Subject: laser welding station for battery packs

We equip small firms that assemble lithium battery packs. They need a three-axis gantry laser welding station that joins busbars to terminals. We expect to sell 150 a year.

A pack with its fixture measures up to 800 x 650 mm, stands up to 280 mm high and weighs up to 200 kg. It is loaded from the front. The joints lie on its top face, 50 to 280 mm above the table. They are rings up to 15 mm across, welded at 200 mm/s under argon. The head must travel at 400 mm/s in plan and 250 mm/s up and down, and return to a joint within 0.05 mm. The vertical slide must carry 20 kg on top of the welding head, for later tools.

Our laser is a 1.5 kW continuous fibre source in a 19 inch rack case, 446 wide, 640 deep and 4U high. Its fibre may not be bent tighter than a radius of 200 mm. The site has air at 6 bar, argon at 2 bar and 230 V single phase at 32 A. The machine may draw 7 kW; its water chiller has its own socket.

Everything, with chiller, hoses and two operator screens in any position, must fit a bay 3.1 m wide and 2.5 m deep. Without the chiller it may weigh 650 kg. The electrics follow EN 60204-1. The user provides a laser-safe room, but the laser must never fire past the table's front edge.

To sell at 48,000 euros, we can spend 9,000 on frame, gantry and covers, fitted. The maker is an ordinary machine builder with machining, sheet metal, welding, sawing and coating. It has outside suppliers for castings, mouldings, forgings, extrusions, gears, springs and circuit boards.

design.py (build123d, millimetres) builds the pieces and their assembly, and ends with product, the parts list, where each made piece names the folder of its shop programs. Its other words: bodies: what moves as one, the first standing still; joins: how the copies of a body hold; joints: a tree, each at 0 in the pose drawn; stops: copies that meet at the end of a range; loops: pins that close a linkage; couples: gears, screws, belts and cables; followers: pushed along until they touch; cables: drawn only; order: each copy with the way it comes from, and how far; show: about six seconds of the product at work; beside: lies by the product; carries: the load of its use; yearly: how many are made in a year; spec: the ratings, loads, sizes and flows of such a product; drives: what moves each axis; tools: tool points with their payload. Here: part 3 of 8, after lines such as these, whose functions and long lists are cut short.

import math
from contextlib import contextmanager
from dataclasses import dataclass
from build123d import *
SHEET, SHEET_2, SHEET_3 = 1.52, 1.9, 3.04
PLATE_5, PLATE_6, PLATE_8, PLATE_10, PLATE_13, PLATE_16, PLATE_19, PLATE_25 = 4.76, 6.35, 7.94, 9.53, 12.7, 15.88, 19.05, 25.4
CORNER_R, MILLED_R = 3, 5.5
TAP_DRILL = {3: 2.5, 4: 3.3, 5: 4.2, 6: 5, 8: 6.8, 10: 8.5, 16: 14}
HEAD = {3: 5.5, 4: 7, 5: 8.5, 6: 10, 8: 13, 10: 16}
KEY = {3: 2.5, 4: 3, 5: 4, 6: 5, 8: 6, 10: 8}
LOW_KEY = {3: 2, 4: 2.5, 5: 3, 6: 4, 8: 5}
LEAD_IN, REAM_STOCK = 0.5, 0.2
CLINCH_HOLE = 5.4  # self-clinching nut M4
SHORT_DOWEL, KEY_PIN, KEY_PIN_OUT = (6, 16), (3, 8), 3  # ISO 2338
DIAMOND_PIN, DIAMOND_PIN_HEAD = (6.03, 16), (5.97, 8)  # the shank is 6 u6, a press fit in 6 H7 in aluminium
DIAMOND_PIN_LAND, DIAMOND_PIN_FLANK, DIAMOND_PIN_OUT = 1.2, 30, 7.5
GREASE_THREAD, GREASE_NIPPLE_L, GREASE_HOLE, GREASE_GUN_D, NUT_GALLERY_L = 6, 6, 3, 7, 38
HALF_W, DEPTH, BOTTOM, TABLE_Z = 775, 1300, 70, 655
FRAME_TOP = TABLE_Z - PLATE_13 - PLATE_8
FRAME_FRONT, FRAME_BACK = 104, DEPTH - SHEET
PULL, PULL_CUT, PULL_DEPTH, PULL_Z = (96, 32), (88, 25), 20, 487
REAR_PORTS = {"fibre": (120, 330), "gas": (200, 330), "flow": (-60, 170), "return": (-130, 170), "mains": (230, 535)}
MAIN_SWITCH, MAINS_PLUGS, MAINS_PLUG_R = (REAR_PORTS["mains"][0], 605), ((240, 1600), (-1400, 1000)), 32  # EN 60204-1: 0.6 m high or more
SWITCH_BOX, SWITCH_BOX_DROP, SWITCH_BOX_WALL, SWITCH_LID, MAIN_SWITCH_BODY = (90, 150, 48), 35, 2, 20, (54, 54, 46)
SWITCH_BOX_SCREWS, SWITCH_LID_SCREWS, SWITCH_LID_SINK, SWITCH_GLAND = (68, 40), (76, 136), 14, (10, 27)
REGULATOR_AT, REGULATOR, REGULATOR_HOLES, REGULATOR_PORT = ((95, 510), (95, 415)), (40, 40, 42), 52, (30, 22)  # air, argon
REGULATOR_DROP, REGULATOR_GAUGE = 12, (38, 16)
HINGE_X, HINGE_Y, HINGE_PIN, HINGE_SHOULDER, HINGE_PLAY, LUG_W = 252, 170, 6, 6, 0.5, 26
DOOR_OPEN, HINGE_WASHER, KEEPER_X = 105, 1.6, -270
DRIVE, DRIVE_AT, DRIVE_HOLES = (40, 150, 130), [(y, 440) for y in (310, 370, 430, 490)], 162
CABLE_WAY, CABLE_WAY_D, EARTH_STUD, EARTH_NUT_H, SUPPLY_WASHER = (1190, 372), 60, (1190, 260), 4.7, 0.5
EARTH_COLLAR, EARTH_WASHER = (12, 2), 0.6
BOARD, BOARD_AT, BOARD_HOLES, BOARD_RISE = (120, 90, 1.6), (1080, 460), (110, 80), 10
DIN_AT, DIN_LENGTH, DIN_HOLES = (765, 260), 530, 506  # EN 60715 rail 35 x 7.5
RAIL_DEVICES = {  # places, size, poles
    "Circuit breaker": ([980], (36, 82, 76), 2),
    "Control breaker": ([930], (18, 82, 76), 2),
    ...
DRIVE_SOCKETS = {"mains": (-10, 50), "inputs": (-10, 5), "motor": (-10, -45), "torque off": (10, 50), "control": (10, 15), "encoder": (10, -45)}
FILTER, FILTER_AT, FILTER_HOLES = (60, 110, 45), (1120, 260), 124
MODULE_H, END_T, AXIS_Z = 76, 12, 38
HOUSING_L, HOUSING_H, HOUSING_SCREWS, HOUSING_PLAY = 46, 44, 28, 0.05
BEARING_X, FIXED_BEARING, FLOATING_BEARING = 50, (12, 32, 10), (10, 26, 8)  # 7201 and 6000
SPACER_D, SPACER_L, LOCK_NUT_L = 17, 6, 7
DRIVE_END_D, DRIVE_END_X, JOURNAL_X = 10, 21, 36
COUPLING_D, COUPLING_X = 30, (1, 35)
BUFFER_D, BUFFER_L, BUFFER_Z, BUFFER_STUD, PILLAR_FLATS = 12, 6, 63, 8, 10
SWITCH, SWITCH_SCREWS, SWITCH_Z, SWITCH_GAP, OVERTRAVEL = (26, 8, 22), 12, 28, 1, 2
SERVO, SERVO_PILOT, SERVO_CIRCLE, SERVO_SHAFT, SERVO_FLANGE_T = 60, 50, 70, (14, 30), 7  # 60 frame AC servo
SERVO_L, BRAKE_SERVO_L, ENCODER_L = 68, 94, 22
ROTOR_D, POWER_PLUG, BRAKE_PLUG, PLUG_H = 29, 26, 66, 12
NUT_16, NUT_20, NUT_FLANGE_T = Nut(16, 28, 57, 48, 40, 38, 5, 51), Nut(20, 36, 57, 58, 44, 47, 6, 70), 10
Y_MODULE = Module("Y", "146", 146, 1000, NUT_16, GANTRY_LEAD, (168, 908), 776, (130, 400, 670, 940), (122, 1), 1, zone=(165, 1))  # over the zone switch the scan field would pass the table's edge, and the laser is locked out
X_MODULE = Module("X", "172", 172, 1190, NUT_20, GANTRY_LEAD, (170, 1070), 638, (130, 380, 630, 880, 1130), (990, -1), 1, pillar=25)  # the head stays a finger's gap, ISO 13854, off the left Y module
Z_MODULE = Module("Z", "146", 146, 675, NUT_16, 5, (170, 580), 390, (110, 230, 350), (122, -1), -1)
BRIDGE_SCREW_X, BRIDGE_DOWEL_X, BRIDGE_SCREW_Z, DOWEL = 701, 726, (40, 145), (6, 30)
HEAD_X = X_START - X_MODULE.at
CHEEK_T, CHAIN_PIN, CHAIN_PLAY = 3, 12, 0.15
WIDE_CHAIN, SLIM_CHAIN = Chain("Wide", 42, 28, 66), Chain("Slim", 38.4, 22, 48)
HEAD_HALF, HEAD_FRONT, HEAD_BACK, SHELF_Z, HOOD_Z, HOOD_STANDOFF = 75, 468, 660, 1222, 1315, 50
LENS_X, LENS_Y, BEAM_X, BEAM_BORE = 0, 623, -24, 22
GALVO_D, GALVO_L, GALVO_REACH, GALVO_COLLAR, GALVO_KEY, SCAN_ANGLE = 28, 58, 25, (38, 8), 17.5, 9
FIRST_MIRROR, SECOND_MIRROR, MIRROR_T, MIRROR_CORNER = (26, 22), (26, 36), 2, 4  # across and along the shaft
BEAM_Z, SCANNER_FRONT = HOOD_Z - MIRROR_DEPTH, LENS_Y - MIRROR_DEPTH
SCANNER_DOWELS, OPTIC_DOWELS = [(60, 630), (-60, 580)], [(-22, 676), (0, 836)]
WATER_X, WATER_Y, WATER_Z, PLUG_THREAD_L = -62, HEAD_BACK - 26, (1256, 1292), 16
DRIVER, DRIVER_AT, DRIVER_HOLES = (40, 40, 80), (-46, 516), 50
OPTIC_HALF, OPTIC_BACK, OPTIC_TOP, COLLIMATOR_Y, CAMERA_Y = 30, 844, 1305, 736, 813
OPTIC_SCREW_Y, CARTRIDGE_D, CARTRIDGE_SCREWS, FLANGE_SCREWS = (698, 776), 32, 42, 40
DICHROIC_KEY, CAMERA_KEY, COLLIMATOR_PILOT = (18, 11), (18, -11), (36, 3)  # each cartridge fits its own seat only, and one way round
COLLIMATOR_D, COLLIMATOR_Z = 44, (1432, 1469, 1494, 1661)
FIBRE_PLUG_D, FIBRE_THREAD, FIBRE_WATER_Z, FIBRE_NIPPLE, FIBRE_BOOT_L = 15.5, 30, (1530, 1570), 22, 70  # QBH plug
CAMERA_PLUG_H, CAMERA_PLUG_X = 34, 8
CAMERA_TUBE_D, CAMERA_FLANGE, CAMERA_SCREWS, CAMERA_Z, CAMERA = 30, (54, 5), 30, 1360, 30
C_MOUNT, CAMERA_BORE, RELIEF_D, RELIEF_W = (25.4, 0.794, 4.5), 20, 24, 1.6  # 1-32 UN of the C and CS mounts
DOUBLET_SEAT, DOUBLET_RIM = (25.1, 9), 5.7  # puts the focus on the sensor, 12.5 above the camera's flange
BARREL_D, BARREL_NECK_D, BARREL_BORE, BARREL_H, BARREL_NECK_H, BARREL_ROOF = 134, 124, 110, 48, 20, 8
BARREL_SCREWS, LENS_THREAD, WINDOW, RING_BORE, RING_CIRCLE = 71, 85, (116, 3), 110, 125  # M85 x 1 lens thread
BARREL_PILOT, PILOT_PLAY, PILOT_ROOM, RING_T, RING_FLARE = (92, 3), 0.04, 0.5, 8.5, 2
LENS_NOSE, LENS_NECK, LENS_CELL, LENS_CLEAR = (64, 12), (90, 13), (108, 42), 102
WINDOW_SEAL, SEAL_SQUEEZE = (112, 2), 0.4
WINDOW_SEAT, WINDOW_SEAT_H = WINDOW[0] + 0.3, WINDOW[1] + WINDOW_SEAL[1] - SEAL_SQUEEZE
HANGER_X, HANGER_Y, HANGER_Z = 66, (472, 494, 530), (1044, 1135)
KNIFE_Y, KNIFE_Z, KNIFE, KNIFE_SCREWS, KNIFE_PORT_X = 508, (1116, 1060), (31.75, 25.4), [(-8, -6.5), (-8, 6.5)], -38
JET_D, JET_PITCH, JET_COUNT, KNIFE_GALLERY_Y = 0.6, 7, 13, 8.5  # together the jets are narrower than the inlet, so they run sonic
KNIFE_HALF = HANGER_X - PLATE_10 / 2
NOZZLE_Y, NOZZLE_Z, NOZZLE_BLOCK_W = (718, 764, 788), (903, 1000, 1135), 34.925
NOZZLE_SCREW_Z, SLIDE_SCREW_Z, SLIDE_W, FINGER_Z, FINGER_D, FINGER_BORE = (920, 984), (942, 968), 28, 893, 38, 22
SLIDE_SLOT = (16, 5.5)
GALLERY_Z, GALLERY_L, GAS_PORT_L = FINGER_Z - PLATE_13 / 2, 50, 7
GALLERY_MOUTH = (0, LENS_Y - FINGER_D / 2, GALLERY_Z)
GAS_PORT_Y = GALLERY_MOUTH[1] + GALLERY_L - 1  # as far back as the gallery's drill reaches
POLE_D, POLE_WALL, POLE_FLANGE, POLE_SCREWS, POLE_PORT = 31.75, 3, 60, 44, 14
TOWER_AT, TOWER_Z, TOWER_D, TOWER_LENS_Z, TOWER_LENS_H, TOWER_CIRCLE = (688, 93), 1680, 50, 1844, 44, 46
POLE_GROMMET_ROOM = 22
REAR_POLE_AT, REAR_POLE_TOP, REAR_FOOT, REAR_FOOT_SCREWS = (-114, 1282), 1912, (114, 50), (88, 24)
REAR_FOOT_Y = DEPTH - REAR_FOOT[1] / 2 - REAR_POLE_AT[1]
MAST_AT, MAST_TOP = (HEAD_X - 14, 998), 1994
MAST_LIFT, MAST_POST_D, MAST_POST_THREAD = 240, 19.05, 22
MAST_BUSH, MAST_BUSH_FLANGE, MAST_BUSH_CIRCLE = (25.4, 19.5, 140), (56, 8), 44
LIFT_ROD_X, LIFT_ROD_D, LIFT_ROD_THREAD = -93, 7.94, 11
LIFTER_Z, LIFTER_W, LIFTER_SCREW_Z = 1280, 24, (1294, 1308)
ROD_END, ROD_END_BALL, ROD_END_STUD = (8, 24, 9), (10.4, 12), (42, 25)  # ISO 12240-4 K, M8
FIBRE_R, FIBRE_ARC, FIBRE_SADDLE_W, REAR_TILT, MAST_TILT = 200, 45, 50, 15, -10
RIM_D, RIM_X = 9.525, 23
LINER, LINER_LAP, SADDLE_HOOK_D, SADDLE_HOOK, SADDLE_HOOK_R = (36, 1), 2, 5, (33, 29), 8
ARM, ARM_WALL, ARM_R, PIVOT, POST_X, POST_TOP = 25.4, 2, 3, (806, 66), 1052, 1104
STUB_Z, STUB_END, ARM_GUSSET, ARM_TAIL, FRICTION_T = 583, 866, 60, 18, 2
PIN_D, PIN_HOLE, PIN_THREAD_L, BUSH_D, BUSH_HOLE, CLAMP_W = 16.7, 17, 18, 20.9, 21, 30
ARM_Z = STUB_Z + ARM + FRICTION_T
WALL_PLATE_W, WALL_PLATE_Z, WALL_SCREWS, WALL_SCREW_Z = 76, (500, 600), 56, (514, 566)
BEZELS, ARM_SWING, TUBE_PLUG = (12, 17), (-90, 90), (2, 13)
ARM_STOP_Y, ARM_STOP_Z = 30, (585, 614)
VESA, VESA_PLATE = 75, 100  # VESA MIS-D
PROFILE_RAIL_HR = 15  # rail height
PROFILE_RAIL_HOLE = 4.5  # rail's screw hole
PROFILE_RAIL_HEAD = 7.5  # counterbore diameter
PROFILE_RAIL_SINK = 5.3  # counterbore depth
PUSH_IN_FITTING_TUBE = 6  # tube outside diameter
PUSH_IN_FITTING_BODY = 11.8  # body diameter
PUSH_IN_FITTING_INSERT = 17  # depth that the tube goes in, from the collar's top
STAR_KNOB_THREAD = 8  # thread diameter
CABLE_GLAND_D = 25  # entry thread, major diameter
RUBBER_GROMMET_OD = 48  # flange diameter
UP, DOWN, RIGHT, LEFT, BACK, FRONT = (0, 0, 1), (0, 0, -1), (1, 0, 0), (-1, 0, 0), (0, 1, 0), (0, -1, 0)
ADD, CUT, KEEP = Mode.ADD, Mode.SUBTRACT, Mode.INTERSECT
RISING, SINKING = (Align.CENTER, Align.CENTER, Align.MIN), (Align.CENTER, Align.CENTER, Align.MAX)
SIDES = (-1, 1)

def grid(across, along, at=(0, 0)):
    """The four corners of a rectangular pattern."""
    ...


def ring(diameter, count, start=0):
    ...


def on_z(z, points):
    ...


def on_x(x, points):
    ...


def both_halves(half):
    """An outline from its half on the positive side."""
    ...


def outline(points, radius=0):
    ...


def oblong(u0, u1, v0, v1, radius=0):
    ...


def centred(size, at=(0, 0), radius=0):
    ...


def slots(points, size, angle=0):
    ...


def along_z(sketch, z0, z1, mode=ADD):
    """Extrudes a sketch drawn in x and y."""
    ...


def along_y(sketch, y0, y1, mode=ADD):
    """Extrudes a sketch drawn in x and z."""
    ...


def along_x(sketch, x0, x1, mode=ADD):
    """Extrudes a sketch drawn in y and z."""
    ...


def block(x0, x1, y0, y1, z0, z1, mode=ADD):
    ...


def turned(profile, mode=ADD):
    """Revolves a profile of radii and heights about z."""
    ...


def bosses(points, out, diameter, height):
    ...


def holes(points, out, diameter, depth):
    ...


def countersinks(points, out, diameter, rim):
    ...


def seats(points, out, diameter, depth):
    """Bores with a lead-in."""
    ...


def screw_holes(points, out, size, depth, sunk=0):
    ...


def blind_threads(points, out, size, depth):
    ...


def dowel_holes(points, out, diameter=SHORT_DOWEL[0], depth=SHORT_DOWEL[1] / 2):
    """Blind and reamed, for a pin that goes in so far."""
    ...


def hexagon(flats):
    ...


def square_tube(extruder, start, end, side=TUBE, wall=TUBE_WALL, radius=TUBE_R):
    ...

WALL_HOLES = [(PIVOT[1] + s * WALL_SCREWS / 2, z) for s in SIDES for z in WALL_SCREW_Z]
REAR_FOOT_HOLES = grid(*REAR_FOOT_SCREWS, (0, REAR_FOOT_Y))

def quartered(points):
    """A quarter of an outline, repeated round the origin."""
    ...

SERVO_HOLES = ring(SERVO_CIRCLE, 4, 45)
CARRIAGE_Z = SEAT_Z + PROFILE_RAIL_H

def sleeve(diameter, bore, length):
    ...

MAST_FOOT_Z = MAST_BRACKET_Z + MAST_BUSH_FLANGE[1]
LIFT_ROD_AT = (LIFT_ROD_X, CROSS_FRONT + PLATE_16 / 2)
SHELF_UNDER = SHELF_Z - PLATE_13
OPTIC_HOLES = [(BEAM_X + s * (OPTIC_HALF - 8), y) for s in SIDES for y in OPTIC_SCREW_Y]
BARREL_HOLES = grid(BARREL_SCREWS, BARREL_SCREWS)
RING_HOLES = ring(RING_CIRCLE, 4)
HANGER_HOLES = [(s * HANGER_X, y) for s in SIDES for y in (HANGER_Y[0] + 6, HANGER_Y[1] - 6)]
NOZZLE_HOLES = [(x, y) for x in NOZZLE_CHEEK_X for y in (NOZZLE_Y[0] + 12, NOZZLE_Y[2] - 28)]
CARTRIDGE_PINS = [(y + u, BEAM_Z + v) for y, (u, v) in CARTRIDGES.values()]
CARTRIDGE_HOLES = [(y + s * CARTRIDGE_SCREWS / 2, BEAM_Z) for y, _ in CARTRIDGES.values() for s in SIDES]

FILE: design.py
def make_mirror_block():
    with BuildPart() as part:
        block(-OPTIC_HALF, OPTIC_HALF, HEAD_BACK, OPTIC_BACK, SHELF_Z, OPTIC_TOP)
        holes([(0, HEAD_BACK, BEAM_Z)], FRONT, BEAM_BORE, CAMERA_Y - HEAD_BACK)
        for y, screws in ((COLLIMATOR_Y, FLANGE_SCREWS), (CAMERA_Y, CAMERA_SCREWS)):
            holes([(0, y, OPTIC_TOP)], UP, BEAM_BORE, OPTIC_TOP - BEAM_Z)
            seats([(OPTIC_HALF, y, BEAM_Z)], RIGHT, CARTRIDGE_D, OPTIC_HALF + 15)
            blind_threads(on_z(OPTIC_TOP, grid(screws, screws, (0, y))), UP, 4, 9)
        blind_threads(on_x(OPTIC_HALF, CARTRIDGE_HOLES), RIGHT, 3, 8)
        dowel_holes(on_x(OPTIC_HALF, CARTRIDGE_PINS), RIGHT, KEY_PIN[0], KEY_PIN[1] - KEY_PIN_OUT)
        seats([(0, COLLIMATOR_Y, OPTIC_TOP)], UP, COLLIMATOR_PILOT[0], COLLIMATOR_PILOT[1] + PILOT_ROOM)
        holes([(0, CAMERA_Y, OPTIC_TOP)], UP, *DOUBLET_SEAT)
        dowel_holes(on_z(SHELF_Z, OPTIC_DOWELS), DOWN)
        blind_threads([(x - BEAM_X, y, SHELF_Z) for x, y in OPTIC_HOLES], DOWN, 5, 11)
    return part.part


def camera_tube_profile():
    """From the flange's underside round to the C-mount's tip."""
    top, thread = CAMERA_Z - OPTIC_TOP, C_MOUNT[0] / 2
    flange, tube = CAMERA_FLANGE[0] / 2, CAMERA_TUBE_D / 2
    return [(flange, 0), (flange, CAMERA_FLANGE[1]), (tube, CAMERA_FLANGE[1]), (tube, top), (thread, top), (thread, top + C_MOUNT[2] - 0.5), (thread - 0.5, top + C_MOUNT[2])]


def make_camera_tube():
    top = CAMERA_Z - OPTIC_TOP
    with BuildPart() as tube:
        turned([(CAMERA_BORE / 2, 0), *camera_tube_profile(), (CAMERA_BORE / 2, top + C_MOUNT[2])])
        turned([(RELIEF_D / 2, top), (CAMERA_TUBE_D, top), (CAMERA_TUBE_D, top + RELIEF_W), (RELIEF_D / 2, top + RELIEF_W)], CUT)
        screw_holes(on_z(CAMERA_FLANGE[1], grid(CAMERA_SCREWS, CAMERA_SCREWS)), UP, 4, CAMERA_FLANGE[1])
    return tube.part


def make_lens_barrel():
    """Hangs from z = 0, centred in the shelf by its spigot; its flat end bears on the window."""
    neck, rim, bore, thread = BARREL_NECK_D / 2, BARREL_D / 2, BARREL_BORE / 2, LENS_THREAD / 2
    pilot, top = (BARREL_PILOT[0] - PILOT_PLAY) / 2, BARREL_PILOT[1]
    with BuildPart() as barrel:
        spigot = [(thread, top), (pilot - LEAD_IN, top), (pilot, top - LEAD_IN), (pilot, 0)]
        turned([*spigot, (neck, 0), (neck, -BARREL_NECK_H), (rim, -BARREL_NECK_H), (rim, -BARREL_H), (bore, -BARREL_H), (bore, -BARREL_ROOF), (thread, -BARREL_ROOF)])
        screw_holes(on_z(0, BARREL_HOLES), UP, 4, BARREL_ROOF)
        blind_threads(on_z(-BARREL_H, RING_HOLES), DOWN, 3, 9)
    return barrel.part


def make_window_ring():
    """A cup that centres the O-ring and the window, and takes both with it when it comes off."""
    with BuildPart() as part:
        Cylinder(BARREL_D / 2, RING_T, align=SINKING)
        holes([(0, 0, 0)], UP, RING_BORE, RING_T)
        seats([(0, 0, 0)], UP, WINDOW_SEAT, WINDOW_SEAT_H)
        countersinks([(0, 0, -RING_T)], DOWN, RING_BORE, RING_BORE + 2 * RING_FLARE)
        screw_holes(on_z(0, RING_HOLES), UP, 3, RING_T)
    return part.part


KNIFE_HOLES = [(KNIFE_Y + u, z + v) for z in KNIFE_Z for u, v in KNIFE_SCREWS]
JET_X = [JET_PITCH * (k - (JET_COUNT - 1) / 2) for k in range(JET_COUNT)]
JET_L = KNIFE[0] / 2 - KNIFE_GALLERY_Y - TAP_DRILL[10] / 2 + 0.5


def make_knife_hanger():
    front, neck, back = HANGER_Y
    with BuildPart() as hanger:
        along_x(outline([(front, SHELF_UNDER), (front, HANGER_Z[0]), (back, HANGER_Z[0]), (back, HANGER_Z[1]), (neck, HANGER_Z[1] + 12), (neck, SHELF_UNDER)]), -PLATE_10 / 2, PLATE_10 / 2)
        fillet(hanger.edges().sort_by_distance((0, neck, HANGER_Z[1] + 12))[0], MILLED_R)
        screw_holes(on_x(PLATE_10 / 2, KNIFE_HOLES), RIGHT, 4, PLATE_10)
        blind_threads([(0, y, SHELF_UNDER) for _, y in HANGER_HOLES[:2]], UP, 4, 10)
    return hanger.part


def make_air_knife():
    """Air spreads in a plugged gallery, which holds about 4 bar, and leaves by a row of jets across the lens."""
    port = [(KNIFE_PORT_X, -KNIFE[0] / 2, 0)]
    with BuildPart() as knife:
        along_x(centred(KNIFE), -KNIFE_HALF, KNIFE_HALF)
        holes([(KNIFE_HALF, KNIFE_GALLERY_Y, 0)], RIGHT, TAP_DRILL[10], 2 * KNIFE_HALF)
        for s in SIDES:
            holes([(s * KNIFE_HALF, KNIFE_GALLERY_Y, 0)], (s, 0, 0), 10, PLUG_THREAD_L)
            blind_threads(on_x(s * KNIFE_HALF, KNIFE_SCREWS), (s, 0, 0), 4, 8)
        holes(port, FRONT, 5, 6)
        holes(port, FRONT, TAP_DRILL[5], KNIFE[0] / 2 + KNIFE_GALLERY_Y)
        holes([(x, KNIFE[0] / 2, 0) for x in JET_X], BACK, JET_D, JET_L)
    return knife.part


NOZZLE_BLOCK_Y = (NOZZLE_Y[0] + NOZZLE_Y[1]) / 2


def make_nozzle_cheek():
    front, narrow, back = NOZZLE_Y
    low, waist, high = NOZZLE_Z
    with BuildPart() as cheek:
        along_x(outline([(front, SHELF_UNDER), (front, low), (narrow, low), (narrow, waist), (back, high), (back, SHELF_UNDER)]), -PLATE_10 / 2, PLATE_10 / 2)
        screw_holes([(PLATE_10 / 2, NOZZLE_BLOCK_Y, z) for z in NOZZLE_SCREW_Z], RIGHT, 4, PLATE_10)
        blind_threads([(0, y, SHELF_UNDER) for _, y in NOZZLE_HOLES[:2]], UP, 4, 10)
    return cheek.part


def make_nozzle_block():
    with BuildPart() as part:
        block(-NOZZLE_BLOCK_W / 2, NOZZLE_BLOCK_W / 2, NOZZLE_Y[0], NOZZLE_Y[0] + NOZZLE_BLOCK_W, *NOZZLE_Z[:2])
        for s in SIDES:
            blind_threads([(s * NOZZLE_BLOCK_W / 2, NOZZLE_BLOCK_Y, z) for z in NOZZLE_SCREW_Z], (s, 0, 0), 4, 9)
        blind_threads([(0, NOZZLE_Y[0], z) for z in SLIDE_SCREW_Z], FRONT, 5, 13)
    return part.part


SLIDE_Y = NOZZLE_Y[0] - PLATE_10 / 2
FINGER_HOLES = [(s * (SLIDE_W / 2 - 6), SLIDE_Y) for s in SIDES]


def make_nozzle_slide():
    with BuildPart() as slide:
        along_y(oblong(-SLIDE_W / 2, SLIDE_W / 2, FINGER_Z, NOZZLE_Z[1]), NOZZLE_Y[0] - PLATE_10, NOZZLE_Y[0])
        along_y(slots([(0, z) for z in SLIDE_SCREW_Z], SLIDE_SLOT, 90), NOZZLE_Y[0] - PLATE_10, NOZZLE_Y[0], CUT)
        blind_threads(on_z(FINGER_Z, FINGER_HOLES), DOWN, 4, 10)
    return slide.part


def make_gas_nozzle():
    """A ring round the weld; the shield gas reaches it through a gallery that is drilled across it and plugged at the front."""
    low = FINGER_Z - PLATE_13
    with BuildPart() as nozzle:
        with BuildSketch(Plane.XY.offset(low)) as plan:
            add(oblong(-SLIDE_W / 2, SLIDE_W / 2, LENS_Y, NOZZLE_Y[0]))
            with Locations((0, LENS_Y)):
                Circle(FINGER_D / 2)
            fillet(plan.vertices().filter_by(lambda v: LENS_Y + 5 < v.Y < GAS_PORT_Y), 8)
        extrude(amount=PLATE_13)
        holes([(0, LENS_Y, FINGER_Z)], UP, FINGER_BORE, PLATE_13)
        blind_threads([(0, GAS_PORT_Y, FINGER_Z)], UP, 5, GAS_PORT_L)
        holes([GALLERY_MOUTH], FRONT, 6, FINGER_D / 2)
        holes([GALLERY_MOUTH], FRONT, TAP_DRILL[6], GALLERY_L)
        screw_holes(on_z(low, FINGER_HOLES), DOWN, 4, PLATE_13, 4.4)
    return nozzle.part


# Poles


def pole(length):
    with BuildPart() as part:
        Cylinder(POLE_D / 2, length, align=RISING)
        holes([(0, 0, length)], UP, POLE_D - 2 * POLE_WALL, length)
    return part.part


def make_tower_pole():
    return pole(TOWER_Z - TABLE_Z - 2 * PLATE_8)


def make_rear_pole():
    return pole(REAR_POLE_TOP - TABLE_Z - PLATE_13)


def make_fibre_mast():
    return pole(MAST_TOP - MAST_FOOT_Z - PLATE_8)


MAST_BUSH_HOLES = ring(MAST_BUSH_CIRCLE, 3, 90)
LIFT_ROD_OFFSET = (HEAD_X + LIFT_ROD_AT[0] - MAST_AT[0], LIFT_ROD_AT[1] - MAST_AT[1])


def make_mast_post():
    """Stands inside the mast, which slides on it."""
    with BuildPart() as post:
        Cylinder(MAST_POST_D / 2, MAST_LIFT + MAST_BUSH[2], align=RISING)
        chamfer(post.edges().sort_by(Axis.Z)[-1], 1)
        blind_threads([(0, 0, 0)], DOWN, 10, MAST_POST_THREAD)
    return post.part


def mast_bush_profile():
    """From the flange's underside round to the tip."""
    (outside, _, length), (flange, flange_t) = MAST_BUSH, MAST_BUSH_FLANGE
    return [(flange / 2, 0), (flange / 2, flange_t), (outside / 2, flange_t), (outside / 2, length - 1), (outside / 2 - 1, length)]


def make_mast_bush():
    _, bore, length = MAST_BUSH
    with BuildPart() as bush:
        turned([(bore / 2, 0), *mast_bush_profile(), (bore / 2, length)])
        screw_holes(on_z(0, MAST_BUSH_HOLES), DOWN, 4, MAST_BUSH_FLANGE[1], 4.4)
    return bush.part


def make_mast_foot():
    """Reaches round the cross plate's edge to the lift rod."""
    (x, y), half, eye = LIFT_ROD_OFFSET, MAST_BUSH_FLANGE[0] / 2, 9
    with BuildPart() as foot:
        along_z(outline([(x - eye, y - eye), (x + eye, y - eye), (x + eye, -half), (half, -half), (half, half), (-half, half), (x - eye, 0)], 6), 0, PLATE_8)
        holes([(0, 0, PLATE_8)], UP, POLE_D - 2 * POLE_WALL, PLATE_8)
        holes(on_z(PLATE_8, MAST_BUSH_HOLES), UP, 4, PLATE_8)
        screw_holes([(x, y, PLATE_8)], UP, 4, PLATE_8)
    return foot.part


def make_lift_rod():
    length = MAST_FOOT_Z - LIFTER_Z - BUFFER_L
    with BuildPart() as rod:
        Cylinder(LIFT_ROD_D / 2, length, align=RISING)
        blind_threads([(0, 0, 0)], DOWN, 4, LIFT_ROD_THREAD)
        blind_threads([(0, 0, length)], UP, 4, LIFT_ROD_THREAD)
    return rod.part


def make_pole_flange():
    with BuildPart() as flange:
        along_z(centred((POLE_FLANGE, POLE_FLANGE), radius=6), 0, PLATE_8)
        holes([(0, 0, PLATE_8)], UP, POLE_GROMMET_ROOM, PLATE_8)
        screw_holes(on_z(PLATE_8, grid(POLE_SCREWS, POLE_SCREWS)), UP, 6, PLATE_8)
    return flange.part


def make_tower_flange():
    with BuildPart() as flange:
        Cylinder(POLE_FLANGE / 2, PLATE_8, align=SINKING)
        holes([(0, 0, 0)], UP, POLE_PORT, PLATE_8)
        holes(on_z(0, ring(TOWER_CIRCLE, 3)), UP, 4, PLATE_8)
    return flange.part


def make_rear_pole_foot():
    with BuildPart() as foot:
        along_z(centred(REAR_FOOT, (0, REAR_FOOT_Y), 6), 0, PLATE_13)
        holes([(0, 0, PLATE_13)], UP, POLE_PORT, PLATE_13)
        screw_holes(on_z(PLATE_13, REAR_FOOT_HOLES), UP, 6, PLATE_13)
    return foot.part


def saddle_arc(section, angle=FIBRE_ARC):
    """Sweeps a section, drawn across and outward, over a saddle; the origin is the arc's centre of curvature."""
    revolve((Plane.XZ * section).rotate(Axis.X, -angle), Axis.X, 2 * angle)


def make_fibre_saddle():
    """Keeps the fibre at its least bend radius."""
    with BuildPart() as saddle:
        saddle_arc(oblong(-FIBRE_SADDLE_W / 2, FIBRE_SADDLE_W / 2, FIBRE_R, FIBRE_R + SHEET_2))
    return saddle.part


RIM_R = FIBRE_R + SHEET_2 + RIM_D / 2


def make_saddle_rim():
    """A round cheek that overhangs the saddle's edge, so that a bundle which is pulled aside meets no sheet."""
    with BuildPart() as rim:
        with BuildSketch(mode=Mode.PRIVATE) as section:
            with Locations((0, RIM_R)):
                Circle(RIM_D / 2)
        saddle_arc(section.sketch)
    return rim.part


def make_saddle_hook():
    """Lies under the saddle and over the bundle, which slides through it; the fibre is laid in at its open side."""
    (reach, height), low = SADDLE_HOOK, FIBRE_R - SADDLE_HOOK_D / 2
    with BuildPart() as hook:
        with BuildLine(Plane.XZ) as path:
            FilletPolyline((-RIM_X, low), (reach, low), (reach, low + height), (-reach, low + height), radius=SADDLE_HOOK_R)
        with BuildSketch(Plane((-RIM_X, 0, low), z_dir=RIGHT)):
            Circle(SADDLE_HOOK_D / 2)
        sweep(path=path.line)
    return hook.part


# Monitor arm


def make_arm_backing():
    with BuildPart() as plate:
        along_x(oblong(PIVOT[1] - WALL_PLATE_W / 2, FRAME_FRONT, WALL_PLATE_Z[0], FRAME_TOP, CORNER_R), -PLATE_8, 0)
        holes(on_x(0, WALL_HOLES), RIGHT, 6, PLATE_8)
    return plate.part


def make_arm_wall_plate():
    with BuildPart() as plate:
        along_x(oblong(PIVOT[1] - WALL_PLATE_W / 2, PIVOT[1] + WALL_PLATE_W / 2, *WALL_PLATE_Z, CORNER_R), 0, PLATE_5)
        screw_holes(on_x(PLATE_5, WALL_HOLES), RIGHT, 6, PLATE_5)
    return plate.part


def make_arm_gusset():
    with BuildPart() as gusset:
        with BuildSketch(Plane.XZ):
            with BuildLine():
                Polyline((ARM_GUSSET, -8), (ARM_GUSSET, 0), (0, 0), (0, -ARM_GUSSET), (10, -ARM_GUSSET))
                RadiusArc((10, -ARM_GUSSET), (ARM_GUSSET, -8), ARM_GUSSET)
            make_face()
        extrude(amount=PLATE_8 / 2, both=True)
    return gusset.part


def make_arm_stop():
    """The arm's side meets it at the end of the swing, before anything meets the cabinet."""
    with BuildPart() as stop:
        along_y(oblong(HALF_W + PLATE_5, PIVOT[0] - ARM / 2, *ARM_STOP_Z, 2), -PLATE_8 / 2, PLATE_8 / 2)
    return stop.part


def make_arm_stub():
    with BuildPart() as stub:
        square_tube(along_x, HALF_W + PLATE_5 - PIVOT[0], STUB_END - PIVOT[0], ARM, ARM_WALL, ARM_R)
        holes([(0, 0, ARM / 2)], UP, PIN_HOLE, ARM)
    return stub.part


def make_monitor_arm():
    with BuildPart() as arm:
        square_tube(along_x, -ARM_TAIL, POST_X - PIVOT[0] + ARM_TAIL, ARM, ARM_WALL, ARM_R)
        holes([(0, 0, ARM / 2)], UP, BUSH_HOLE, ARM)
    return arm.part


def make_monitor_post():
    with BuildPart() as post:
        square_tube(along_z, ARM_Z + ARM / 2, POST_TOP, ARM, ARM_WALL, ARM_R)
    return post.part


def make_pivot_bush():
    return sleeve(BUSH_D, PIN_HOLE, ARM)


def make_pivot_pin():
    """Ends halfway up the upper friction washer, so that the knob squeezes the washers and not the pin."""
    length = 2 * ARM + 1.5 * FRICTION_T
    with BuildPart() as pin:
        Cylinder(PIN_D / 2, length, align=RISING)
        chamfer(pin.edges().filter_by(GeomType.CIRCLE), 0.3)
        blind_threads([(0, 0, length)], UP, STAR_KNOB_THREAD, PIN_THREAD_L)
    return pin.part


def make_clamp_plate():
    """Its tail lies against the cabinet, so that the swinging arm can't undo the knob."""
    with BuildPart() as plate:
        along_z(oblong(HALF_W + 1 - PIVOT[0], CLAMP_W / 2, -CLAMP_W / 2, CLAMP_W / 2, CORNER_R), 0, PLATE_5)
        holes([(0, 0, PLATE_5)], UP, STAR_KNOB_THREAD + 0.5, PLATE_5)
    return plate.part


def make_vesa_plate():
    with BuildPart() as plate:
        along_z(centred((VESA_PLATE, VESA_PLATE), radius=8), 0, SHEET_3)
        screw_holes(on_z(SHEET_3, grid(VESA, VESA)), UP, 4, SHEET_3)
    return plate.part


def make_io_board():
    """The laminate; it carries sixteen two-pole screw terminals, eight optocoupled inputs, seven output drivers and the PC's header."""
    with BuildPart() as board:
        along_z(centred(BOARD), 0, BOARD[2])
        holes(on_z(BOARD[2], grid(*BOARD_HOLES)), UP, 3.2, BOARD[2])
    return board.part


# Standard parts


def shank(size, length):
    """The lower end of a screw's profile."""
    return [(0, -length), (0.4 * size, -length), (size / 2, 0.1 * size - length)]


def make_cap_screw(size, length):
    head = HEAD[size] / 2
    with BuildPart() as screw:
        turned([*shank(size, length), (size / 2, 0), (head, 0), (head, 0.9 * size), (head - 0.1 * size, size), (0, size)])
        along_z(hexagon(KEY[size]), 0.45 * size, size, CUT)
    return screw.part


def make_button_screw(size, length):
    head, high = 0.95 * size, 0.55 * size
    with BuildPart() as screw:
        with BuildSketch(Plane.XZ):
            with BuildLine():
                Polyline((0.42 * size, high), (0, high), *shank(size, length), (size / 2, 0), (head, 0), (head, 0.08 * size))
                RadiusArc((0.42 * size, high), (head, 0.08 * size), size)
            make_face()
        revolve()
        along_z(hexagon(LOW_KEY[size]), 0.2 * size, high, CUT)
    return screw.part


def make_countersunk_screw(size, length):
    with BuildPart() as screw:
        turned([*shank(size, length), (size / 2, -0.62 * size), (1.12 * size, 0), (0, 0)])
        along_z(hexagon(LOW_KEY[size]), -0.44 * size, 0, CUT)
    return screw.part


def make_set_screw(size, length):
    with BuildPart() as screw:
        turned([*shank(size, length), (size / 2, 0), (0, 0)])
        along_z(hexagon(size / 2), -0.4 * size, 0, CUT)
    return screw.part


def hexagon_nut(size, flats, height):
    with BuildPart() as nut:
        along_z(hexagon(flats), 0, height)
        turned([(size / 2, 0), (flats / 2, 0), (0.6 * flats, 0.06 * flats), (0.6 * flats, height - 0.06 * flats), (flats / 2, height), (size / 2, height)], KEEP)
    return nut.part


def plain_ring(bore, outside, width, edge=0):
    with BuildPart() as part:
        Cylinder(outside / 2, width, align=RISING)
        if edge:
            chamfer(part.edges().filter_by(GeomType.CIRCLE), edge)
        if bore:
            holes([(0, 0, width)], UP, bore, width)
    return part.part


def make_lock_nut_m4():
    with BuildPart() as nut:
        add(hexagon_nut(4, 7, 3.2))
        turned([(2, 3.2), (3.3, 3.2), (2.8, 5), (2, 5)])
    return nut.part


def make_clinch_nut():
    with BuildPart() as nut:
        turned([(2, -0.9), (CLINCH_HOLE / 2, -0.9), (CLINCH_HOLE / 2, 0), (3.95, 0), (3.95, 2), (2, 2)])
    return nut.part


def make_nut_m5():
    return hexagon_nut(5, 8, EARTH_NUT_H)


def make_nut_m16():
    return hexagon_nut(16, 24, 14.8)


def make_bearing_lock_nut():
    return hexagon_nut(FIXED_BEARING[0], 19, LOCK_NUT_L)


def make_washer_m3():
    return plain_ring(3.2, 7, SUPPLY_WASHER)


def make_serrated_washer():
    """Its teeth cut through the anodising under an earth lug."""
    with BuildPart() as washer:
        add(plain_ring(5.3, 10, EARTH_WASHER))
        with PolarLocations(5, 11):
            Box(2.6, 0.5, EARTH_WASHER, align=RISING, mode=CUT)
    return washer.part


def make_earth_weld_stud():
    collar, seat = EARTH_COLLAR[0] / 2, EARTH_COLLAR[1]
    with BuildPart() as stud:
        turned([(0, 0), (collar, 0), (collar, seat), (2.5, seat), (2.5, seat + 9.5), (2, seat + 10), (0, seat + 10)])
    return stud.part


def make_gallery_plug():
    return make_set_screw(10, 10)


def make_nozzle_plug():
    return make_set_screw(6, 6)


def make_hinge_washer():
    return plain_ring(6.4, 12, HINGE_WASHER)


def make_friction_washer():
    return plain_ring(PIN_HOLE, 25, FRICTION_T)


def make_dowel():
    return plain_ring(0, *DOWEL, 0.6)


def make_short_dowel():
    return plain_ring(0, *SHORT_DOWEL, 0.6)


def make_diamond_pin():
    """Its head bears on two lands that face along y, and leaves its hole free along x."""
    (head_d, head_l), (shank_d, length) = DIAMOND_PIN_HEAD, DIAMOND_PIN
    slope = math.tan(math.radians(DIAMOND_PIN_FLANK))
    waist = (DIAMOND_PIN_LAND + slope * math.sqrt(head_d**2 - DIAMOND_PIN_LAND**2)) / 2
    with BuildPart() as pin:
        turned([(0, 0), (head_d / 2 - LEAD_IN, 0), (head_d / 2, 2 * LEAD_IN), (head_d / 2, head_l), (0, head_l)])
        along_z(outline([(waist, 0), (0, waist / slope), (-waist, 0), (0, -waist / slope)]), 0, head_l, KEEP)
        turned([(0, head_l), (shank_d / 2, head_l), (shank_d / 2, length - LEAD_IN), (shank_d / 2 - LEAD_IN, length), (0, length)])
    return pin.part


def make_key_pin():
    return plain_ring(0, *KEY_PIN, 0.3)


def make_grease_nipple():
    """Lies flush, with a funnel for a pointed grease gun."""
    with BuildPart() as nipple:
        turned([*shank(GREASE_THREAD, GREASE_NIPPLE_L), (GREASE_THREAD / 2, 0), (2, 0), (0.8, -1.2), (0, -1.2)])
        block(-GREASE_THREAD, GREASE_THREAD, -0.4, 0.4, -0.8, 0, CUT)
    return nipple.part


def make_tube_plug():
    head, depth = TUBE_PLUG
    inside = ARM - 2 * ARM_WALL
    with BuildPart() as plug:
        along_z(centred((ARM, ARM), radius=ARM_R), 0, head)
        along_z(centred((inside, inside), radius=ARM_R - ARM_WALL), -depth, 0)
        along_z(centred((inside - 4, inside - 4)), -depth, 0, CUT)
    return plug.part


def make_panel_pull():
    """A finger pocket whose barbs snap behind the sheet."""
    half = PULL_CUT[1] / 2 - 0.1
    with BuildPart() as pull:
        along_z(centred(PULL, radius=4), 0, 2)
        along_z(centred((PULL_CUT[0] - 0.2, 2 * half), radius=2), -PULL_DEPTH, 0)
        along_x(outline(both_halves([(half + 0.6, -SHEET), (half, -SHEET - 4)])), -PULL_CUT[0] / 4, PULL_CUT[0] / 4)
        along_z(centred((PULL_CUT[0] - 3, PULL_CUT[1] - 3), radius=2), 1.5 - PULL_DEPTH, 2, CUT)
    return pull.part


def make_rod_end():
    """The stud points down from the middle of the eye; the ball is one piece with it."""
    (bore, eye, width), (face, ball_w) = ROD_END, ROD_END_BALL
    with BuildPart() as part:
        turned([*shank(bore, ROD_END_STUD[0]), (bore / 2, 0), (0, 0)])
        bosses([(-width / 2, 0, 0)], RIGHT, eye, width)
        bosses([(-ball_w / 2, 0, 0)], RIGHT, face, ball_w)
        holes([(ball_w / 2, 0, 0)], RIGHT, bore, ball_w)
    return part.part


def make_door_buffer():
    with BuildPart() as buffer:
        Cone(8.4, 10, 10, align=SINKING)
    return buffer.part


def make_hinge_pin():
    with BuildPart() as pin:
        turned([*shank(5, 8), (2.5, 0), (HINGE_PIN / 2, 0), (HINGE_PIN / 2, HINGE_SHOULDER), (5, HINGE_SHOULDER), (5, HINGE_SHOULDER + 4.5), (0, HINGE_SHOULDER + 4.5)])
        along_z(hexagon(3), HINGE_SHOULDER + 2, HINGE_SHOULDER + 4.5, CUT)
    return pin.part


def standoff(length, size=3, flats=5.5):
    with BuildPart() as part:
        along_z(hexagon(flats), 0, length)
        turned([*shank(size, 2 * size), (size / 2, 0), (0, 0)])
        holes([(0, 0, length)], UP, size, 2.5 * size)
    return part.part


def make_buffer_pillar():
    return standoff(X_MODULE.pillar, 4, PILLAR_FLATS)


def make_hood_standoff():
    return standoff(HOOD_STANDOFF)


def make_board_standoff():
    return standoff(BOARD_RISE)


def bearing_ring(sizes, outer):
    bore, outside, width = sizes
    land = bore + 0.32 * (outside - bore)
    with BuildPart() as part:
        add(plain_ring(land + 0.1, outside, width, 0.3) if outer else plain_ring(bore, land, width))
        if outer:
            holes([(0, 0, width)], UP, outside - 5, 0.5)
            holes([(0, 0, 0)], DOWN, outside - 5, 0.5)
    return part.part


def make_fixed_bearing_inner():
    return bearing_ring(FIXED_BEARING, False)


def make_fixed_bearing_outer():
    return bearing_ring(FIXED_BEARING, True)


def make_floating_bearing_inner():
    return bearing_ring(FLOATING_BEARING, False)


def make_floating_bearing_outer():
    return bearing_ring(FLOATING_BEARING, True)


# Guides, screws and servos; along z, a screw's parts are measured as along the trough


def guide_rail(module):
    with BuildPart() as rail:
        add(profile_rail_helper(module.rail_length, 0))
        with Locations(*[(x - module.rail_middle, 0, PROFILE_RAIL_HR) for x in module.rail_holes]):
            CounterBoreHole(PROFILE_RAIL_HOLE / 2, PROFILE_RAIL_HEAD / 2, PROFILE_RAIL_SINK)
    return rail.part


THREAD_START = BEARING_X + 2 * FIXED_BEARING[2]
LOCK_NUT_X = BEARING_X - SPACER_L - LOCK_NUT_L

def ball_screw(module):
    end, journal, thread, far = DRIVE_END_D / 2, FIXED_BEARING[0] / 2, module.nut.screw / 2, FLOATING_BEARING[0] / 2
    groove = module.length + FLOATING_BEARING[2]
    with BuildPart() as screw:
        near_end = [(0, DRIVE_END_X), (end - 0.5, DRIVE_END_X), (end, DRIVE_END_X + 0.5), (end, JOURNAL_X), (journal - 0.5, JOURNAL_X), (journal, JOURNAL_X + 0.5), (journal, THREAD_START)]
        middle = [(7.9, THREAD_START), (thread, THREAD_START + 1), (thread, module.length - 1), (7, module.length)]
        far_end = [(far, module.length), (far, groove), (far - 0.2, groove), (far - 0.2, groove + 1.1), (far, groove + 1.1), (far, groove + 2.5), (far - 0.5, groove + 3), (0, groove + 3)]
        turned([*near_end, *middle, *far_end])
    return screw.part


def ball_nut(nut):
    with BuildPart() as part:
        Cylinder(nut.flange / 2, NUT_FLANGE_T, align=SINKING)
        Box(nut.flange, nut.flat, NUT_FLANGE_T, align=SINKING, mode=KEEP)
        Cylinder(nut.body / 2 - 0.01, nut.length - NUT_FLANGE_T, align=RISING)
        chamfer(part.edges().filter_by(GeomType.CIRCLE).sort_by(Axis.Z)[-1], 0.8)
        screw_holes(on_z(0, ring(nut.circle, 4, 45) + ring(nut.circle, 2)), UP, nut.bolt, NUT_FLANGE_T)
        Hole(nut.screw / 2 + 0.2)
        revolve(Plane.XZ * centred((1.6, GREASE_HOLE + 1), (nut.body / 2, HOUSING_L / 2)), Axis.Z, mode=CUT)  # the groove that the housing's gallery feeds
        holes([(0, nut.body / 2, HOUSING_L / 2)], BACK, GREASE_HOLE, nut.body / 2)
    return part.part


def make_y_rail():
    return guide_rail(Y_MODULE)


def make_x_rail():
    return guide_rail(X_MODULE)


def make_z_rail():
    return guide_rail(Z_MODULE)


def make_y_ball_screw():
    return ball_screw(Y_MODULE)


def make_x_ball_screw():
    return ball_screw(X_MODULE)


def make_z_ball_screw():
    return ball_screw(Z_MODULE)


def make_y_ball_nut():
    return ball_nut(Y_MODULE.nut)


def make_x_ball_nut():
    return ball_nut(X_MODULE.nut)


def make_z_ball_nut():
    return ball_nut(Z_MODULE.nut)


def make_coupling():
    start, end = COUPLING_X
    middle, rim = SERVO_SHAFT[1] - END_T + 0.5, COUPLING_D / 2
    with BuildPart() as coupling:
        turned([(SERVO_SHAFT[0] / 2, start), (rim, start), (rim, start + 13), (rim - 2, start + 13), (rim - 2, end - 13), (rim, end - 13), (rim, end), (DRIVE_END_D / 2, end), (DRIVE_END_D / 2, middle), (SERVO_SHAFT[0] / 2, middle)])
        for z in (start + 5, end - 5):  # each hub is slit, with a clamp screw across the slit
            block(0, rim, -0.5, 0.5, z - 5, z + 5, CUT)
            holes([(rim - 4.5, rim, z)], BACK, 6, rim - 5)
            bosses([(rim - 4.5, -1, z)], BACK, 3, 2)
            bosses([(rim - 4.5, 5, z)], BACK, HEAD[3], 3)
    return coupling.part


def servo_section(side, corner):
    return outline(quartered([(side / 2, corner - side / 2), (side / 2, side / 2 - corner)]))


def servo(length):
    with BuildPart() as case:
        along_z(servo_section(SERVO, 2.5), -length, 0)
        for x, y in grid(SERVO, SERVO):
            along_z(centred((21, 21), (x, y), 4), -length, -SERVO_FLANGE_T, CUT)
        Cylinder(SERVO_PILOT / 2 - 0.01, 3, align=RISING)
        screw_holes(on_z(0, SERVO_HOLES), UP, 5, SERVO_FLANGE_T)
        block(SERVO / 2, SERVO / 2 + PLUG_H, -9, 9, -POWER_PLUG - 10, -POWER_PLUG + 10)
        holes([(0, 0, 3)], UP, SERVO_SHAFT[0] + 0.1, SERVO_L)
        holes([(0, 0, -12)], UP, ROTOR_D + 1, SERVO_L - 24)
    return case.part


def make_servo():
    return servo(SERVO_L)


def make_brake_servo():
    with BuildPart() as case:
        add(servo(BRAKE_SERVO_L))
        block(SERVO / 2, SERVO / 2 + PLUG_H, -6, 6, -BRAKE_PLUG - 6, -BRAKE_PLUG + 6)
    return case.part


def make_servo_rotor():
    shaft, tip = SERVO_SHAFT[0] / 2, SERVO_SHAFT[1]
    with BuildPart() as rotor:
        turned([(0, 4 - SERVO_L), (shaft, 4 - SERVO_L), (shaft, 12.2 - SERVO_L), (ROTOR_D / 2, 12.2 - SERVO_L), (ROTOR_D / 2, -12.2), (shaft, -12.2), (shaft, tip - 0.5), (shaft - 0.5, tip), (0, tip)])
    return rotor.part


def make_servo_encoder():
    with BuildPart() as cap:
        along_z(servo_section(SERVO - 2, 15), -ENCODER_L, 0)
        chamfer(cap.edges().group_by(Axis.Z)[0], 3)
        block(SERVO / 2 - 1, SERVO / 2 + PLUG_H, -8, 8, -15, -1)
    return cap.part


def make_end_buffer():
    with BuildPart() as buffer:
        turned([*shank(4, BUFFER_STUD), (2, 0), (BUFFER_D / 2, 0), (BUFFER_D / 2, BUFFER_L - 1), (BUFFER_D / 2 - 1, BUFFER_L), (0, BUFFER_L)])
    return buffer.part


def make_proximity_switch():
    """Looks up at the carriage's underside."""
    top = CARRIAGE_Z - SWITCH_GAP
    with BuildPart() as switch:
        along_y(oblong(-SWITCH[0] / 2, SWITCH[0] / 2, top - SWITCH[2], top, 1.5), 0, SWITCH[1])
        screw_holes([(s * SWITCH_SCREWS / 2, SWITCH[1], SWITCH_Z) for s in SIDES], BACK, 3, SWITCH[1], 3)
    return switch.part


# Drag chains


def chain_link(chain, eyes=True, pins=True):
    """Outer cheeks with eyes at x = 0, inner cheeks with pins a pitch further; an end link has a seat in place of one pair."""
    pitch, half, outer = chain.pitch, chain.foot, chain.width / 2
    middle, inner, room = outer - CHEEK_T, outer - 2 * CHEEK_T, half * math.tan(math.pi / 8) + 0.8
    with BuildPart() as link:
        for s in SIDES:
            block(room, pitch - room, s * (middle + CHAIN_PLAY), s * outer, -half, half)
            block(room, pitch - room, s * inner, s * middle, -half, half)
            block(half + 1, pitch - half - 1, s * (inner - 1), s * outer, -half, half)
            if eyes:
                holes([(0, s * middle, 0)], (0, s, 0), chain.height + 0.6, CHEEK_T)
                bosses([(0, s * outer, 0)], (0, -s, 0), chain.height, CHEEK_T - CHAIN_PLAY)
                holes([(0, s * outer, 0)], (0, s, 0), CHAIN_PIN + 2 * CHAIN_PLAY, CHEEK_T)
            if pins:
                holes([(pitch, s * outer, 0)], (0, s, 0), chain.height + 0.6, CHEEK_T)
                bosses([(pitch, s * inner, 0)], (0, s, 0), chain.height, CHEEK_T)
                bosses([(pitch, s * middle, 0)], (0, s, 0), CHAIN_PIN, CHEEK_T + 0.4)
        if eyes and pins:
            block(1.5, pitch - 1.5, 0.3 - inner, inner - 0.3, -half, 2.5 - half)
            block(room, pitch - room, 0.3 - inner, inner - 0.3, half - 2.5, half)
        else:
            way, x = (1, chain.reach) if eyes else (-1, pitch - chain.reach)
            block(x - 7, x + 7, -middle, middle, way * half, way * (half - CHEEK_T))
            screw_holes([(x, s * chain.screws / 2, half) for s in SIDES], UP, 4, chain.height)
    return link.part


def make_wide_chain_link():
    return chain_link(WIDE_CHAIN)


def make_wide_chain_fixed_end():
    return chain_link(WIDE_CHAIN, eyes=False)


def make_wide_chain_moving_end():
    return chain_link(WIDE_CHAIN, pins=False)


def make_slim_chain_link():
    return chain_link(SLIM_CHAIN)


def make_slim_chain_fixed_end():
    return chain_link(SLIM_CHAIN, eyes=False)


def make_slim_chain_moving_end():
    return chain_link(SLIM_CHAIN, pins=False)


# Optics


def make_galvanometer():
    """The origin is the middle of the mirror; the collar sets its depth, and the collar's notch its angle."""
    collar, key = GALVO_REACH + GALVO_L, KEY_PIN[0] / 2 + 0.01
    with BuildPart() as case:
        bosses([(0, 0, GALVO_REACH)], UP, GALVO_D - 0.02, GALVO_L)
        bosses([(0, 0, collar)], UP, *GALVO_COLLAR)  # position sensor and socket
        block(-GALVO_COLLAR[0], key + 0.3 - GALVO_KEY, -key, key, collar, collar + KEY_PIN_OUT + 1, CUT)
        holes([(0, 0, GALVO_REACH)], DOWN, 5.1, GALVO_L)
        holes([(0, 0, GALVO_REACH + 8)], DOWN, 11, GALVO_L - 16)
    return case.part


def scan_mirror(size, back):
    """The coated face lies on the shaft's axis, and the glass to the side that back gives."""
    across, along = size[0] / 2, size[1] / 2
    clip = along - 1.5
    with BuildPart() as rotor:
        glass = both_halves([(across - MIRROR_CORNER, -along), (across, MIRROR_CORNER - along), (across, along - MIRROR_CORNER), (across - MIRROR_CORNER, along)])
        along_y(outline(glass), *sorted((0, back * MIRROR_T)))
        bosses([(0, 0, clip)], UP, 9, 8)
        bosses([(0, 0, along)], UP, 5, GALVO_REACH + GALVO_L - along - 1)
        bosses([(0, 0, GALVO_REACH + 8.2)], UP, 10, GALVO_L - 16.4)  # magnet
    return rotor.part


def make_scan_mirror():
    return scan_mirror(FIRST_MIRROR, -1)


def make_long_scan_mirror():
    return scan_mirror(SECOND_MIRROR, 1)


def mirror_cartridge(key):
    with BuildPart() as part:
        along_z(slots([(0, 0)], (CARTRIDGE_SCREWS + 12, CARTRIDGE_D + 6)), 0, 4)
        Cylinder(CARTRIDGE_D / 2 - 0.02, OPTIC_HALF - 13, align=SINKING)
        Box(CARTRIDGE_D - 3, 3, OPTIC_HALF + 12, rotation=(0, 0, 45), align=SINKING)
        screw_holes([(s * CARTRIDGE_SCREWS / 2, 0, 4) for s in SIDES], UP, 3, 4)
        holes([(*key, 4)], UP, KEY_PIN[0] + 0.05, 4)
    return part.part


def make_dichroic_mirror():
    return mirror_cartridge(DICHROIC_KEY)


def make_camera_mirror():
    return mirror_cartridge(CAMERA_KEY)


def make_field_lens():
    """Its nose reaches up through the shelf, close under the second mirror."""
    nose, thread, neck, cell = LENS_NOSE[0] / 2, LENS_THREAD / 2, LENS_NECK[0] / 2, LENS_CELL[0] / 2
    with BuildPart() as lens:
        above = [(0, LENS_NOSE[1]), (nose, LENS_NOSE[1]), (nose, BARREL_PILOT[1]), (thread, BARREL_PILOT[1]), (thread, -BARREL_ROOF)]
        below = [(neck, -BARREL_ROOF), (neck, -LENS_NECK[1]), (cell, -LENS_NECK[1]), (cell, -LENS_CELL[1]), (LENS_CLEAR / 2, -LENS_CELL[1]), (LENS_CLEAR / 2, 3 - LENS_CELL[1]), (0, 3 - LENS_CELL[1])]
        turned([*above, *below])
    return lens.part


def make_protective_window():
    return plain_ring(0, *WINDOW, 0.3)


def make_window_seal():
    bore, cord = WINDOW_SEAL
    with BuildPart() as seal:
        Torus((bore + cord) / 2, cord / 2)
    return seal.part


def make_collimator():
    with BuildPart() as part:
        along_z(centred((FLANGE_SCREWS + 12, FLANGE_SCREWS + 12), radius=4), OPTIC_TOP, OPTIC_TOP + 6)
        bosses([(0, 0, OPTIC_TOP)], UP, COLLIMATOR_D, COLLIMATOR_Z[0] - OPTIC_TOP)
        bosses([(0, 0, OPTIC_TOP)], DOWN, COLLIMATOR_PILOT[0] - PILOT_PLAY, COLLIMATOR_PILOT[1])
        holes([(0, 0, COLLIMATOR_Z[0])], UP, 30, COLLIMATOR_Z[0] - OPTIC_TOP + COLLIMATOR_PILOT[1])
        screw_holes(on_z(OPTIC_TOP, grid(FLANGE_SCREWS, FLANGE_SCREWS)), DOWN, 4, 6)
    return part.part


def make_collimator_lens():
    return plain_ring(0, 30, 7, 0.3)


def make_focus_ring():
    return plain_ring(BEAM_BORE, COLLIMATOR_D, COLLIMATOR_Z[1] - COLLIMATOR_Z[0], 1.5)


def make_fibre_socket():
    low, high = COLLIMATOR_Z[1:3]
    with BuildPart() as socket:
        turned([(FIBRE_PLUG_D / 2, low), (FIBRE_THREAD / 2, low), (FIBRE_THREAD / 2, high), (FIBRE_PLUG_D / 2, high)])
    return socket.part


def make_fibre_lock_ring():
    seat = COLLIMATOR_Z[2]
    with BuildPart() as nut:
        turned([(FIBRE_THREAD / 2, seat - 8), (18, seat - 8), (18, seat + 4), (17, seat + 5), (10.1, seat + 5), (10.1, seat + 3), (FIBRE_THREAD / 2, seat + 3)])
    return nut.part


def make_fibre_boot():
    with BuildPart() as boot:
        with Locations((0, 0, COLLIMATOR_Z[3])):
            Cone(10, 7, FIBRE_BOOT_L, align=RISING)
    return boot.part


def make_fibre_plug():
    low, seat, top = COLLIMATOR_Z[1:]
    with BuildPart() as plug:
        turned([(0, low), (FIBRE_PLUG_D / 2, low), (FIBRE_PLUG_D / 2, seat), (13, seat), (13, seat + 3), (10, seat + 3), (10, top - 40), (8.5, top - 38), (8.5, top - 6), (10, top - 6), (10, top), (0, top)])
        bosses([(0, 0, z) for z in FIBRE_WATER_Z], LEFT, 8, FIBRE_NIPPLE)  # cooling water
    return plug.part


def make_camera():
    with BuildPart() as camera:
        along_z(centred((CAMERA + 4, CAMERA + 4), radius=3), 0, CAMERA)
        holes([(0, 0, 0)], DOWN, C_MOUNT[0], C_MOUNT[2] + 1.5)
    return camera.part


def make_camera_plug():
    with BuildPart() as plug:
        turned([(0, 0), (4, 0), (4, 6), (6, 6), (6, CAMERA_PLUG_H - 10), (3, CAMERA_PLUG_H), (0, CAMERA_PLUG_H)])
    return plug.part


# Electrics


def eared_case(size, pitch, hole, ear_t=2):
    """A unit on z = 0 with a fixing ear at each end."""
    with BuildPart() as case:
        along_z(centred(size, radius=2), 0, size[2])
        along_z(centred((size[0] - 4, size[1] - 4)), 2, size[2] - 2, CUT)
        along_z(centred((size[0] - 8, pitch + 10), radius=3), 0, ear_t)
        screw_holes([(0, s * pitch / 2, ear_t) for s in SIDES], UP, hole, ear_t)
    return case.part


def make_scanner_driver():
    return eared_case(DRIVER, DRIVER_HOLES, 3)


def make_mains_filter():
    return eared_case(FILTER, FILTER_HOLES, 4)


def make_servo_drive():
    with BuildPart() as drive:
        add(eared_case(DRIVE, DRIVE_HOLES, 4))
        for at in DRIVE_SOCKETS.values():
            along_z(centred((12, 26), at), DRIVE[2], DRIVE[2] + PLUG_H)
    return drive.part


def make_gas_regulator():
    reach, height = REGULATOR_PORT
    with BuildPart() as regulator:
        along_z(centred((REGULATOR_HOLES + 12, 14), (0, -REGULATOR_DROP), 3), 0, 2)
        along_z(centred(REGULATOR, radius=4), 0, REGULATOR[2])
        bosses([(0, REGULATOR[1] / 2, height)], BACK, 30, 45)
        bosses([(0, 0, REGULATOR[2])], UP, *REGULATOR_GAUGE)
        bosses([(-reach, 0, height)], RIGHT, PUSH_IN_FITTING_BODY, 2 * reach)
        for s in SIDES:
            holes([(s * reach, 0, height)], (s, 0, 0), PUSH_IN_FITTING_TUBE + 0.2, PUSH_IN_FITTING_INSERT)
        screw_holes([(s * REGULATOR_HOLES / 2, -REGULATOR_DROP, 2) for s in SIDES], UP, 4, 2)
    return regulator.part


def make_din_rail():
    with BuildPart() as rail:
        along_x(outline(both_halves([(13.5, 0), (13.5, 6.5), (17.5, 6.5), (17.5, 7.5), (12.5, 7.5), (12.5, 1)])), -DIN_LENGTH / 2, DIN_LENGTH / 2)
        screw_holes([(s * DIN_HOLES / 2, 0, 1) for s in SIDES], UP, 4, 1)
    return rail.part


def rail_device(size, poles):
    """A stepped case whose hooks snap behind the rail's lips."""
    width, height, depth = size
    with BuildPart() as case:
        side = [(17.5, 7.5), (17.5, 6.5), (16.9, 6.5), (18, 3), (height / 2, 3), (height / 2, 0.7 * depth), (height / 4, 0.7 * depth), (height / 4, depth)]
        along_x(outline(both_halves(side)), -width / 2, width / 2)
        holes([(width * ((k + 0.5) / poles - 0.5), s * 0.38 * height, 0.7 * depth) for k in range(poles) for s in SIDES], UP, 4.5, 4)
    return case.part


def make_circuit_breaker():
    return rail_device(*RAIL_DEVICES["Circuit breaker"][1:])


def make_branch_breaker():
    return rail_device(*RAIL_DEVICES["Drive breaker"][1:])


def make_contactor():
    return rail_device(*RAIL_DEVICES["Contactor"][1:])


def make_safety_relay():
    return rail_device(*RAIL_DEVICES["Safety relay"][1:])


def make_terminal_row():
    return rail_device(*RAIL_DEVICES["Terminal row"][1:])


def make_earth_terminals():
    return rail_device(*RAIL_DEVICES["Earth terminals"][1:])


def make_brake_relay():
    return rail_device(*RAIL_DEVICES["Brake relay"][1:])


SWITCH_LID_HOLES = grid(*SWITCH_LID_SCREWS, (0, -SWITCH_BOX_DROP))
SWITCH_FACE = SWITCH_BOX[2] + SWITCH_LID
GLAND_SEAT = (-SWITCH_GLAND[0], -SWITCH_BOX_DROP - SWITCH_BOX[1] / 2, SWITCH_GLAND[1])


def switch_shell(closed, rim):
    """A half of the main switch's box, with a post in each corner; the origin is on the switch's shaft."""
    low, high = sorted((closed, rim))
    along_z(centred(SWITCH_BOX, (0, -SWITCH_BOX_DROP), 4), low, high)
    with BuildSketch(mode=Mode.PRIVATE) as room:
        add(centred([side - 2 * SWITCH_BOX_WALL for side in SWITCH_BOX], (0, -SWITCH_BOX_DROP)))
        with Locations(*SWITCH_LID_HOLES):
            Rectangle(11, 11, mode=CUT)
    along_z(room.sketch, *sorted((closed + math.copysign(SWITCH_BOX_WALL, rim - closed), rim)), CUT)


def make_main_switch():
    """An enclosed isolator: its terminals and the gland's locknut lie under its lid."""
    outlet, top = (0, REAR_PORTS["mains"][1] - MAIN_SWITCH[1]), SWITCH_BOX_WALL + MAIN_SWITCH_BODY[2]
    with BuildPart() as box:
        switch_shell(0, SWITCH_BOX[2])
        along_z(centred(MAIN_SWITCH_BODY, radius=4), SWITCH_BOX_WALL, top)
        holes([(0, 0, top)], UP, 8.1, top / 2)
        holes(on_z(top, grid(28, 36)), UP, 7, 4)  # terminal screws
        holes(on_z(SWITCH_BOX[2], SWITCH_LID_HOLES), UP, 4, 10)
        screw_holes(on_z(0, grid(*SWITCH_BOX_SCREWS, outlet)), DOWN, 4, SWITCH_BOX_WALL)
        holes([(*outlet, 0)], DOWN, RUBBER_GROMMET_OD + 2, SWITCH_BOX_WALL)
        holes([GLAND_SEAT], FRONT, CABLE_GLAND_D + 0.5, SWITCH_BOX_WALL)
    return box.part
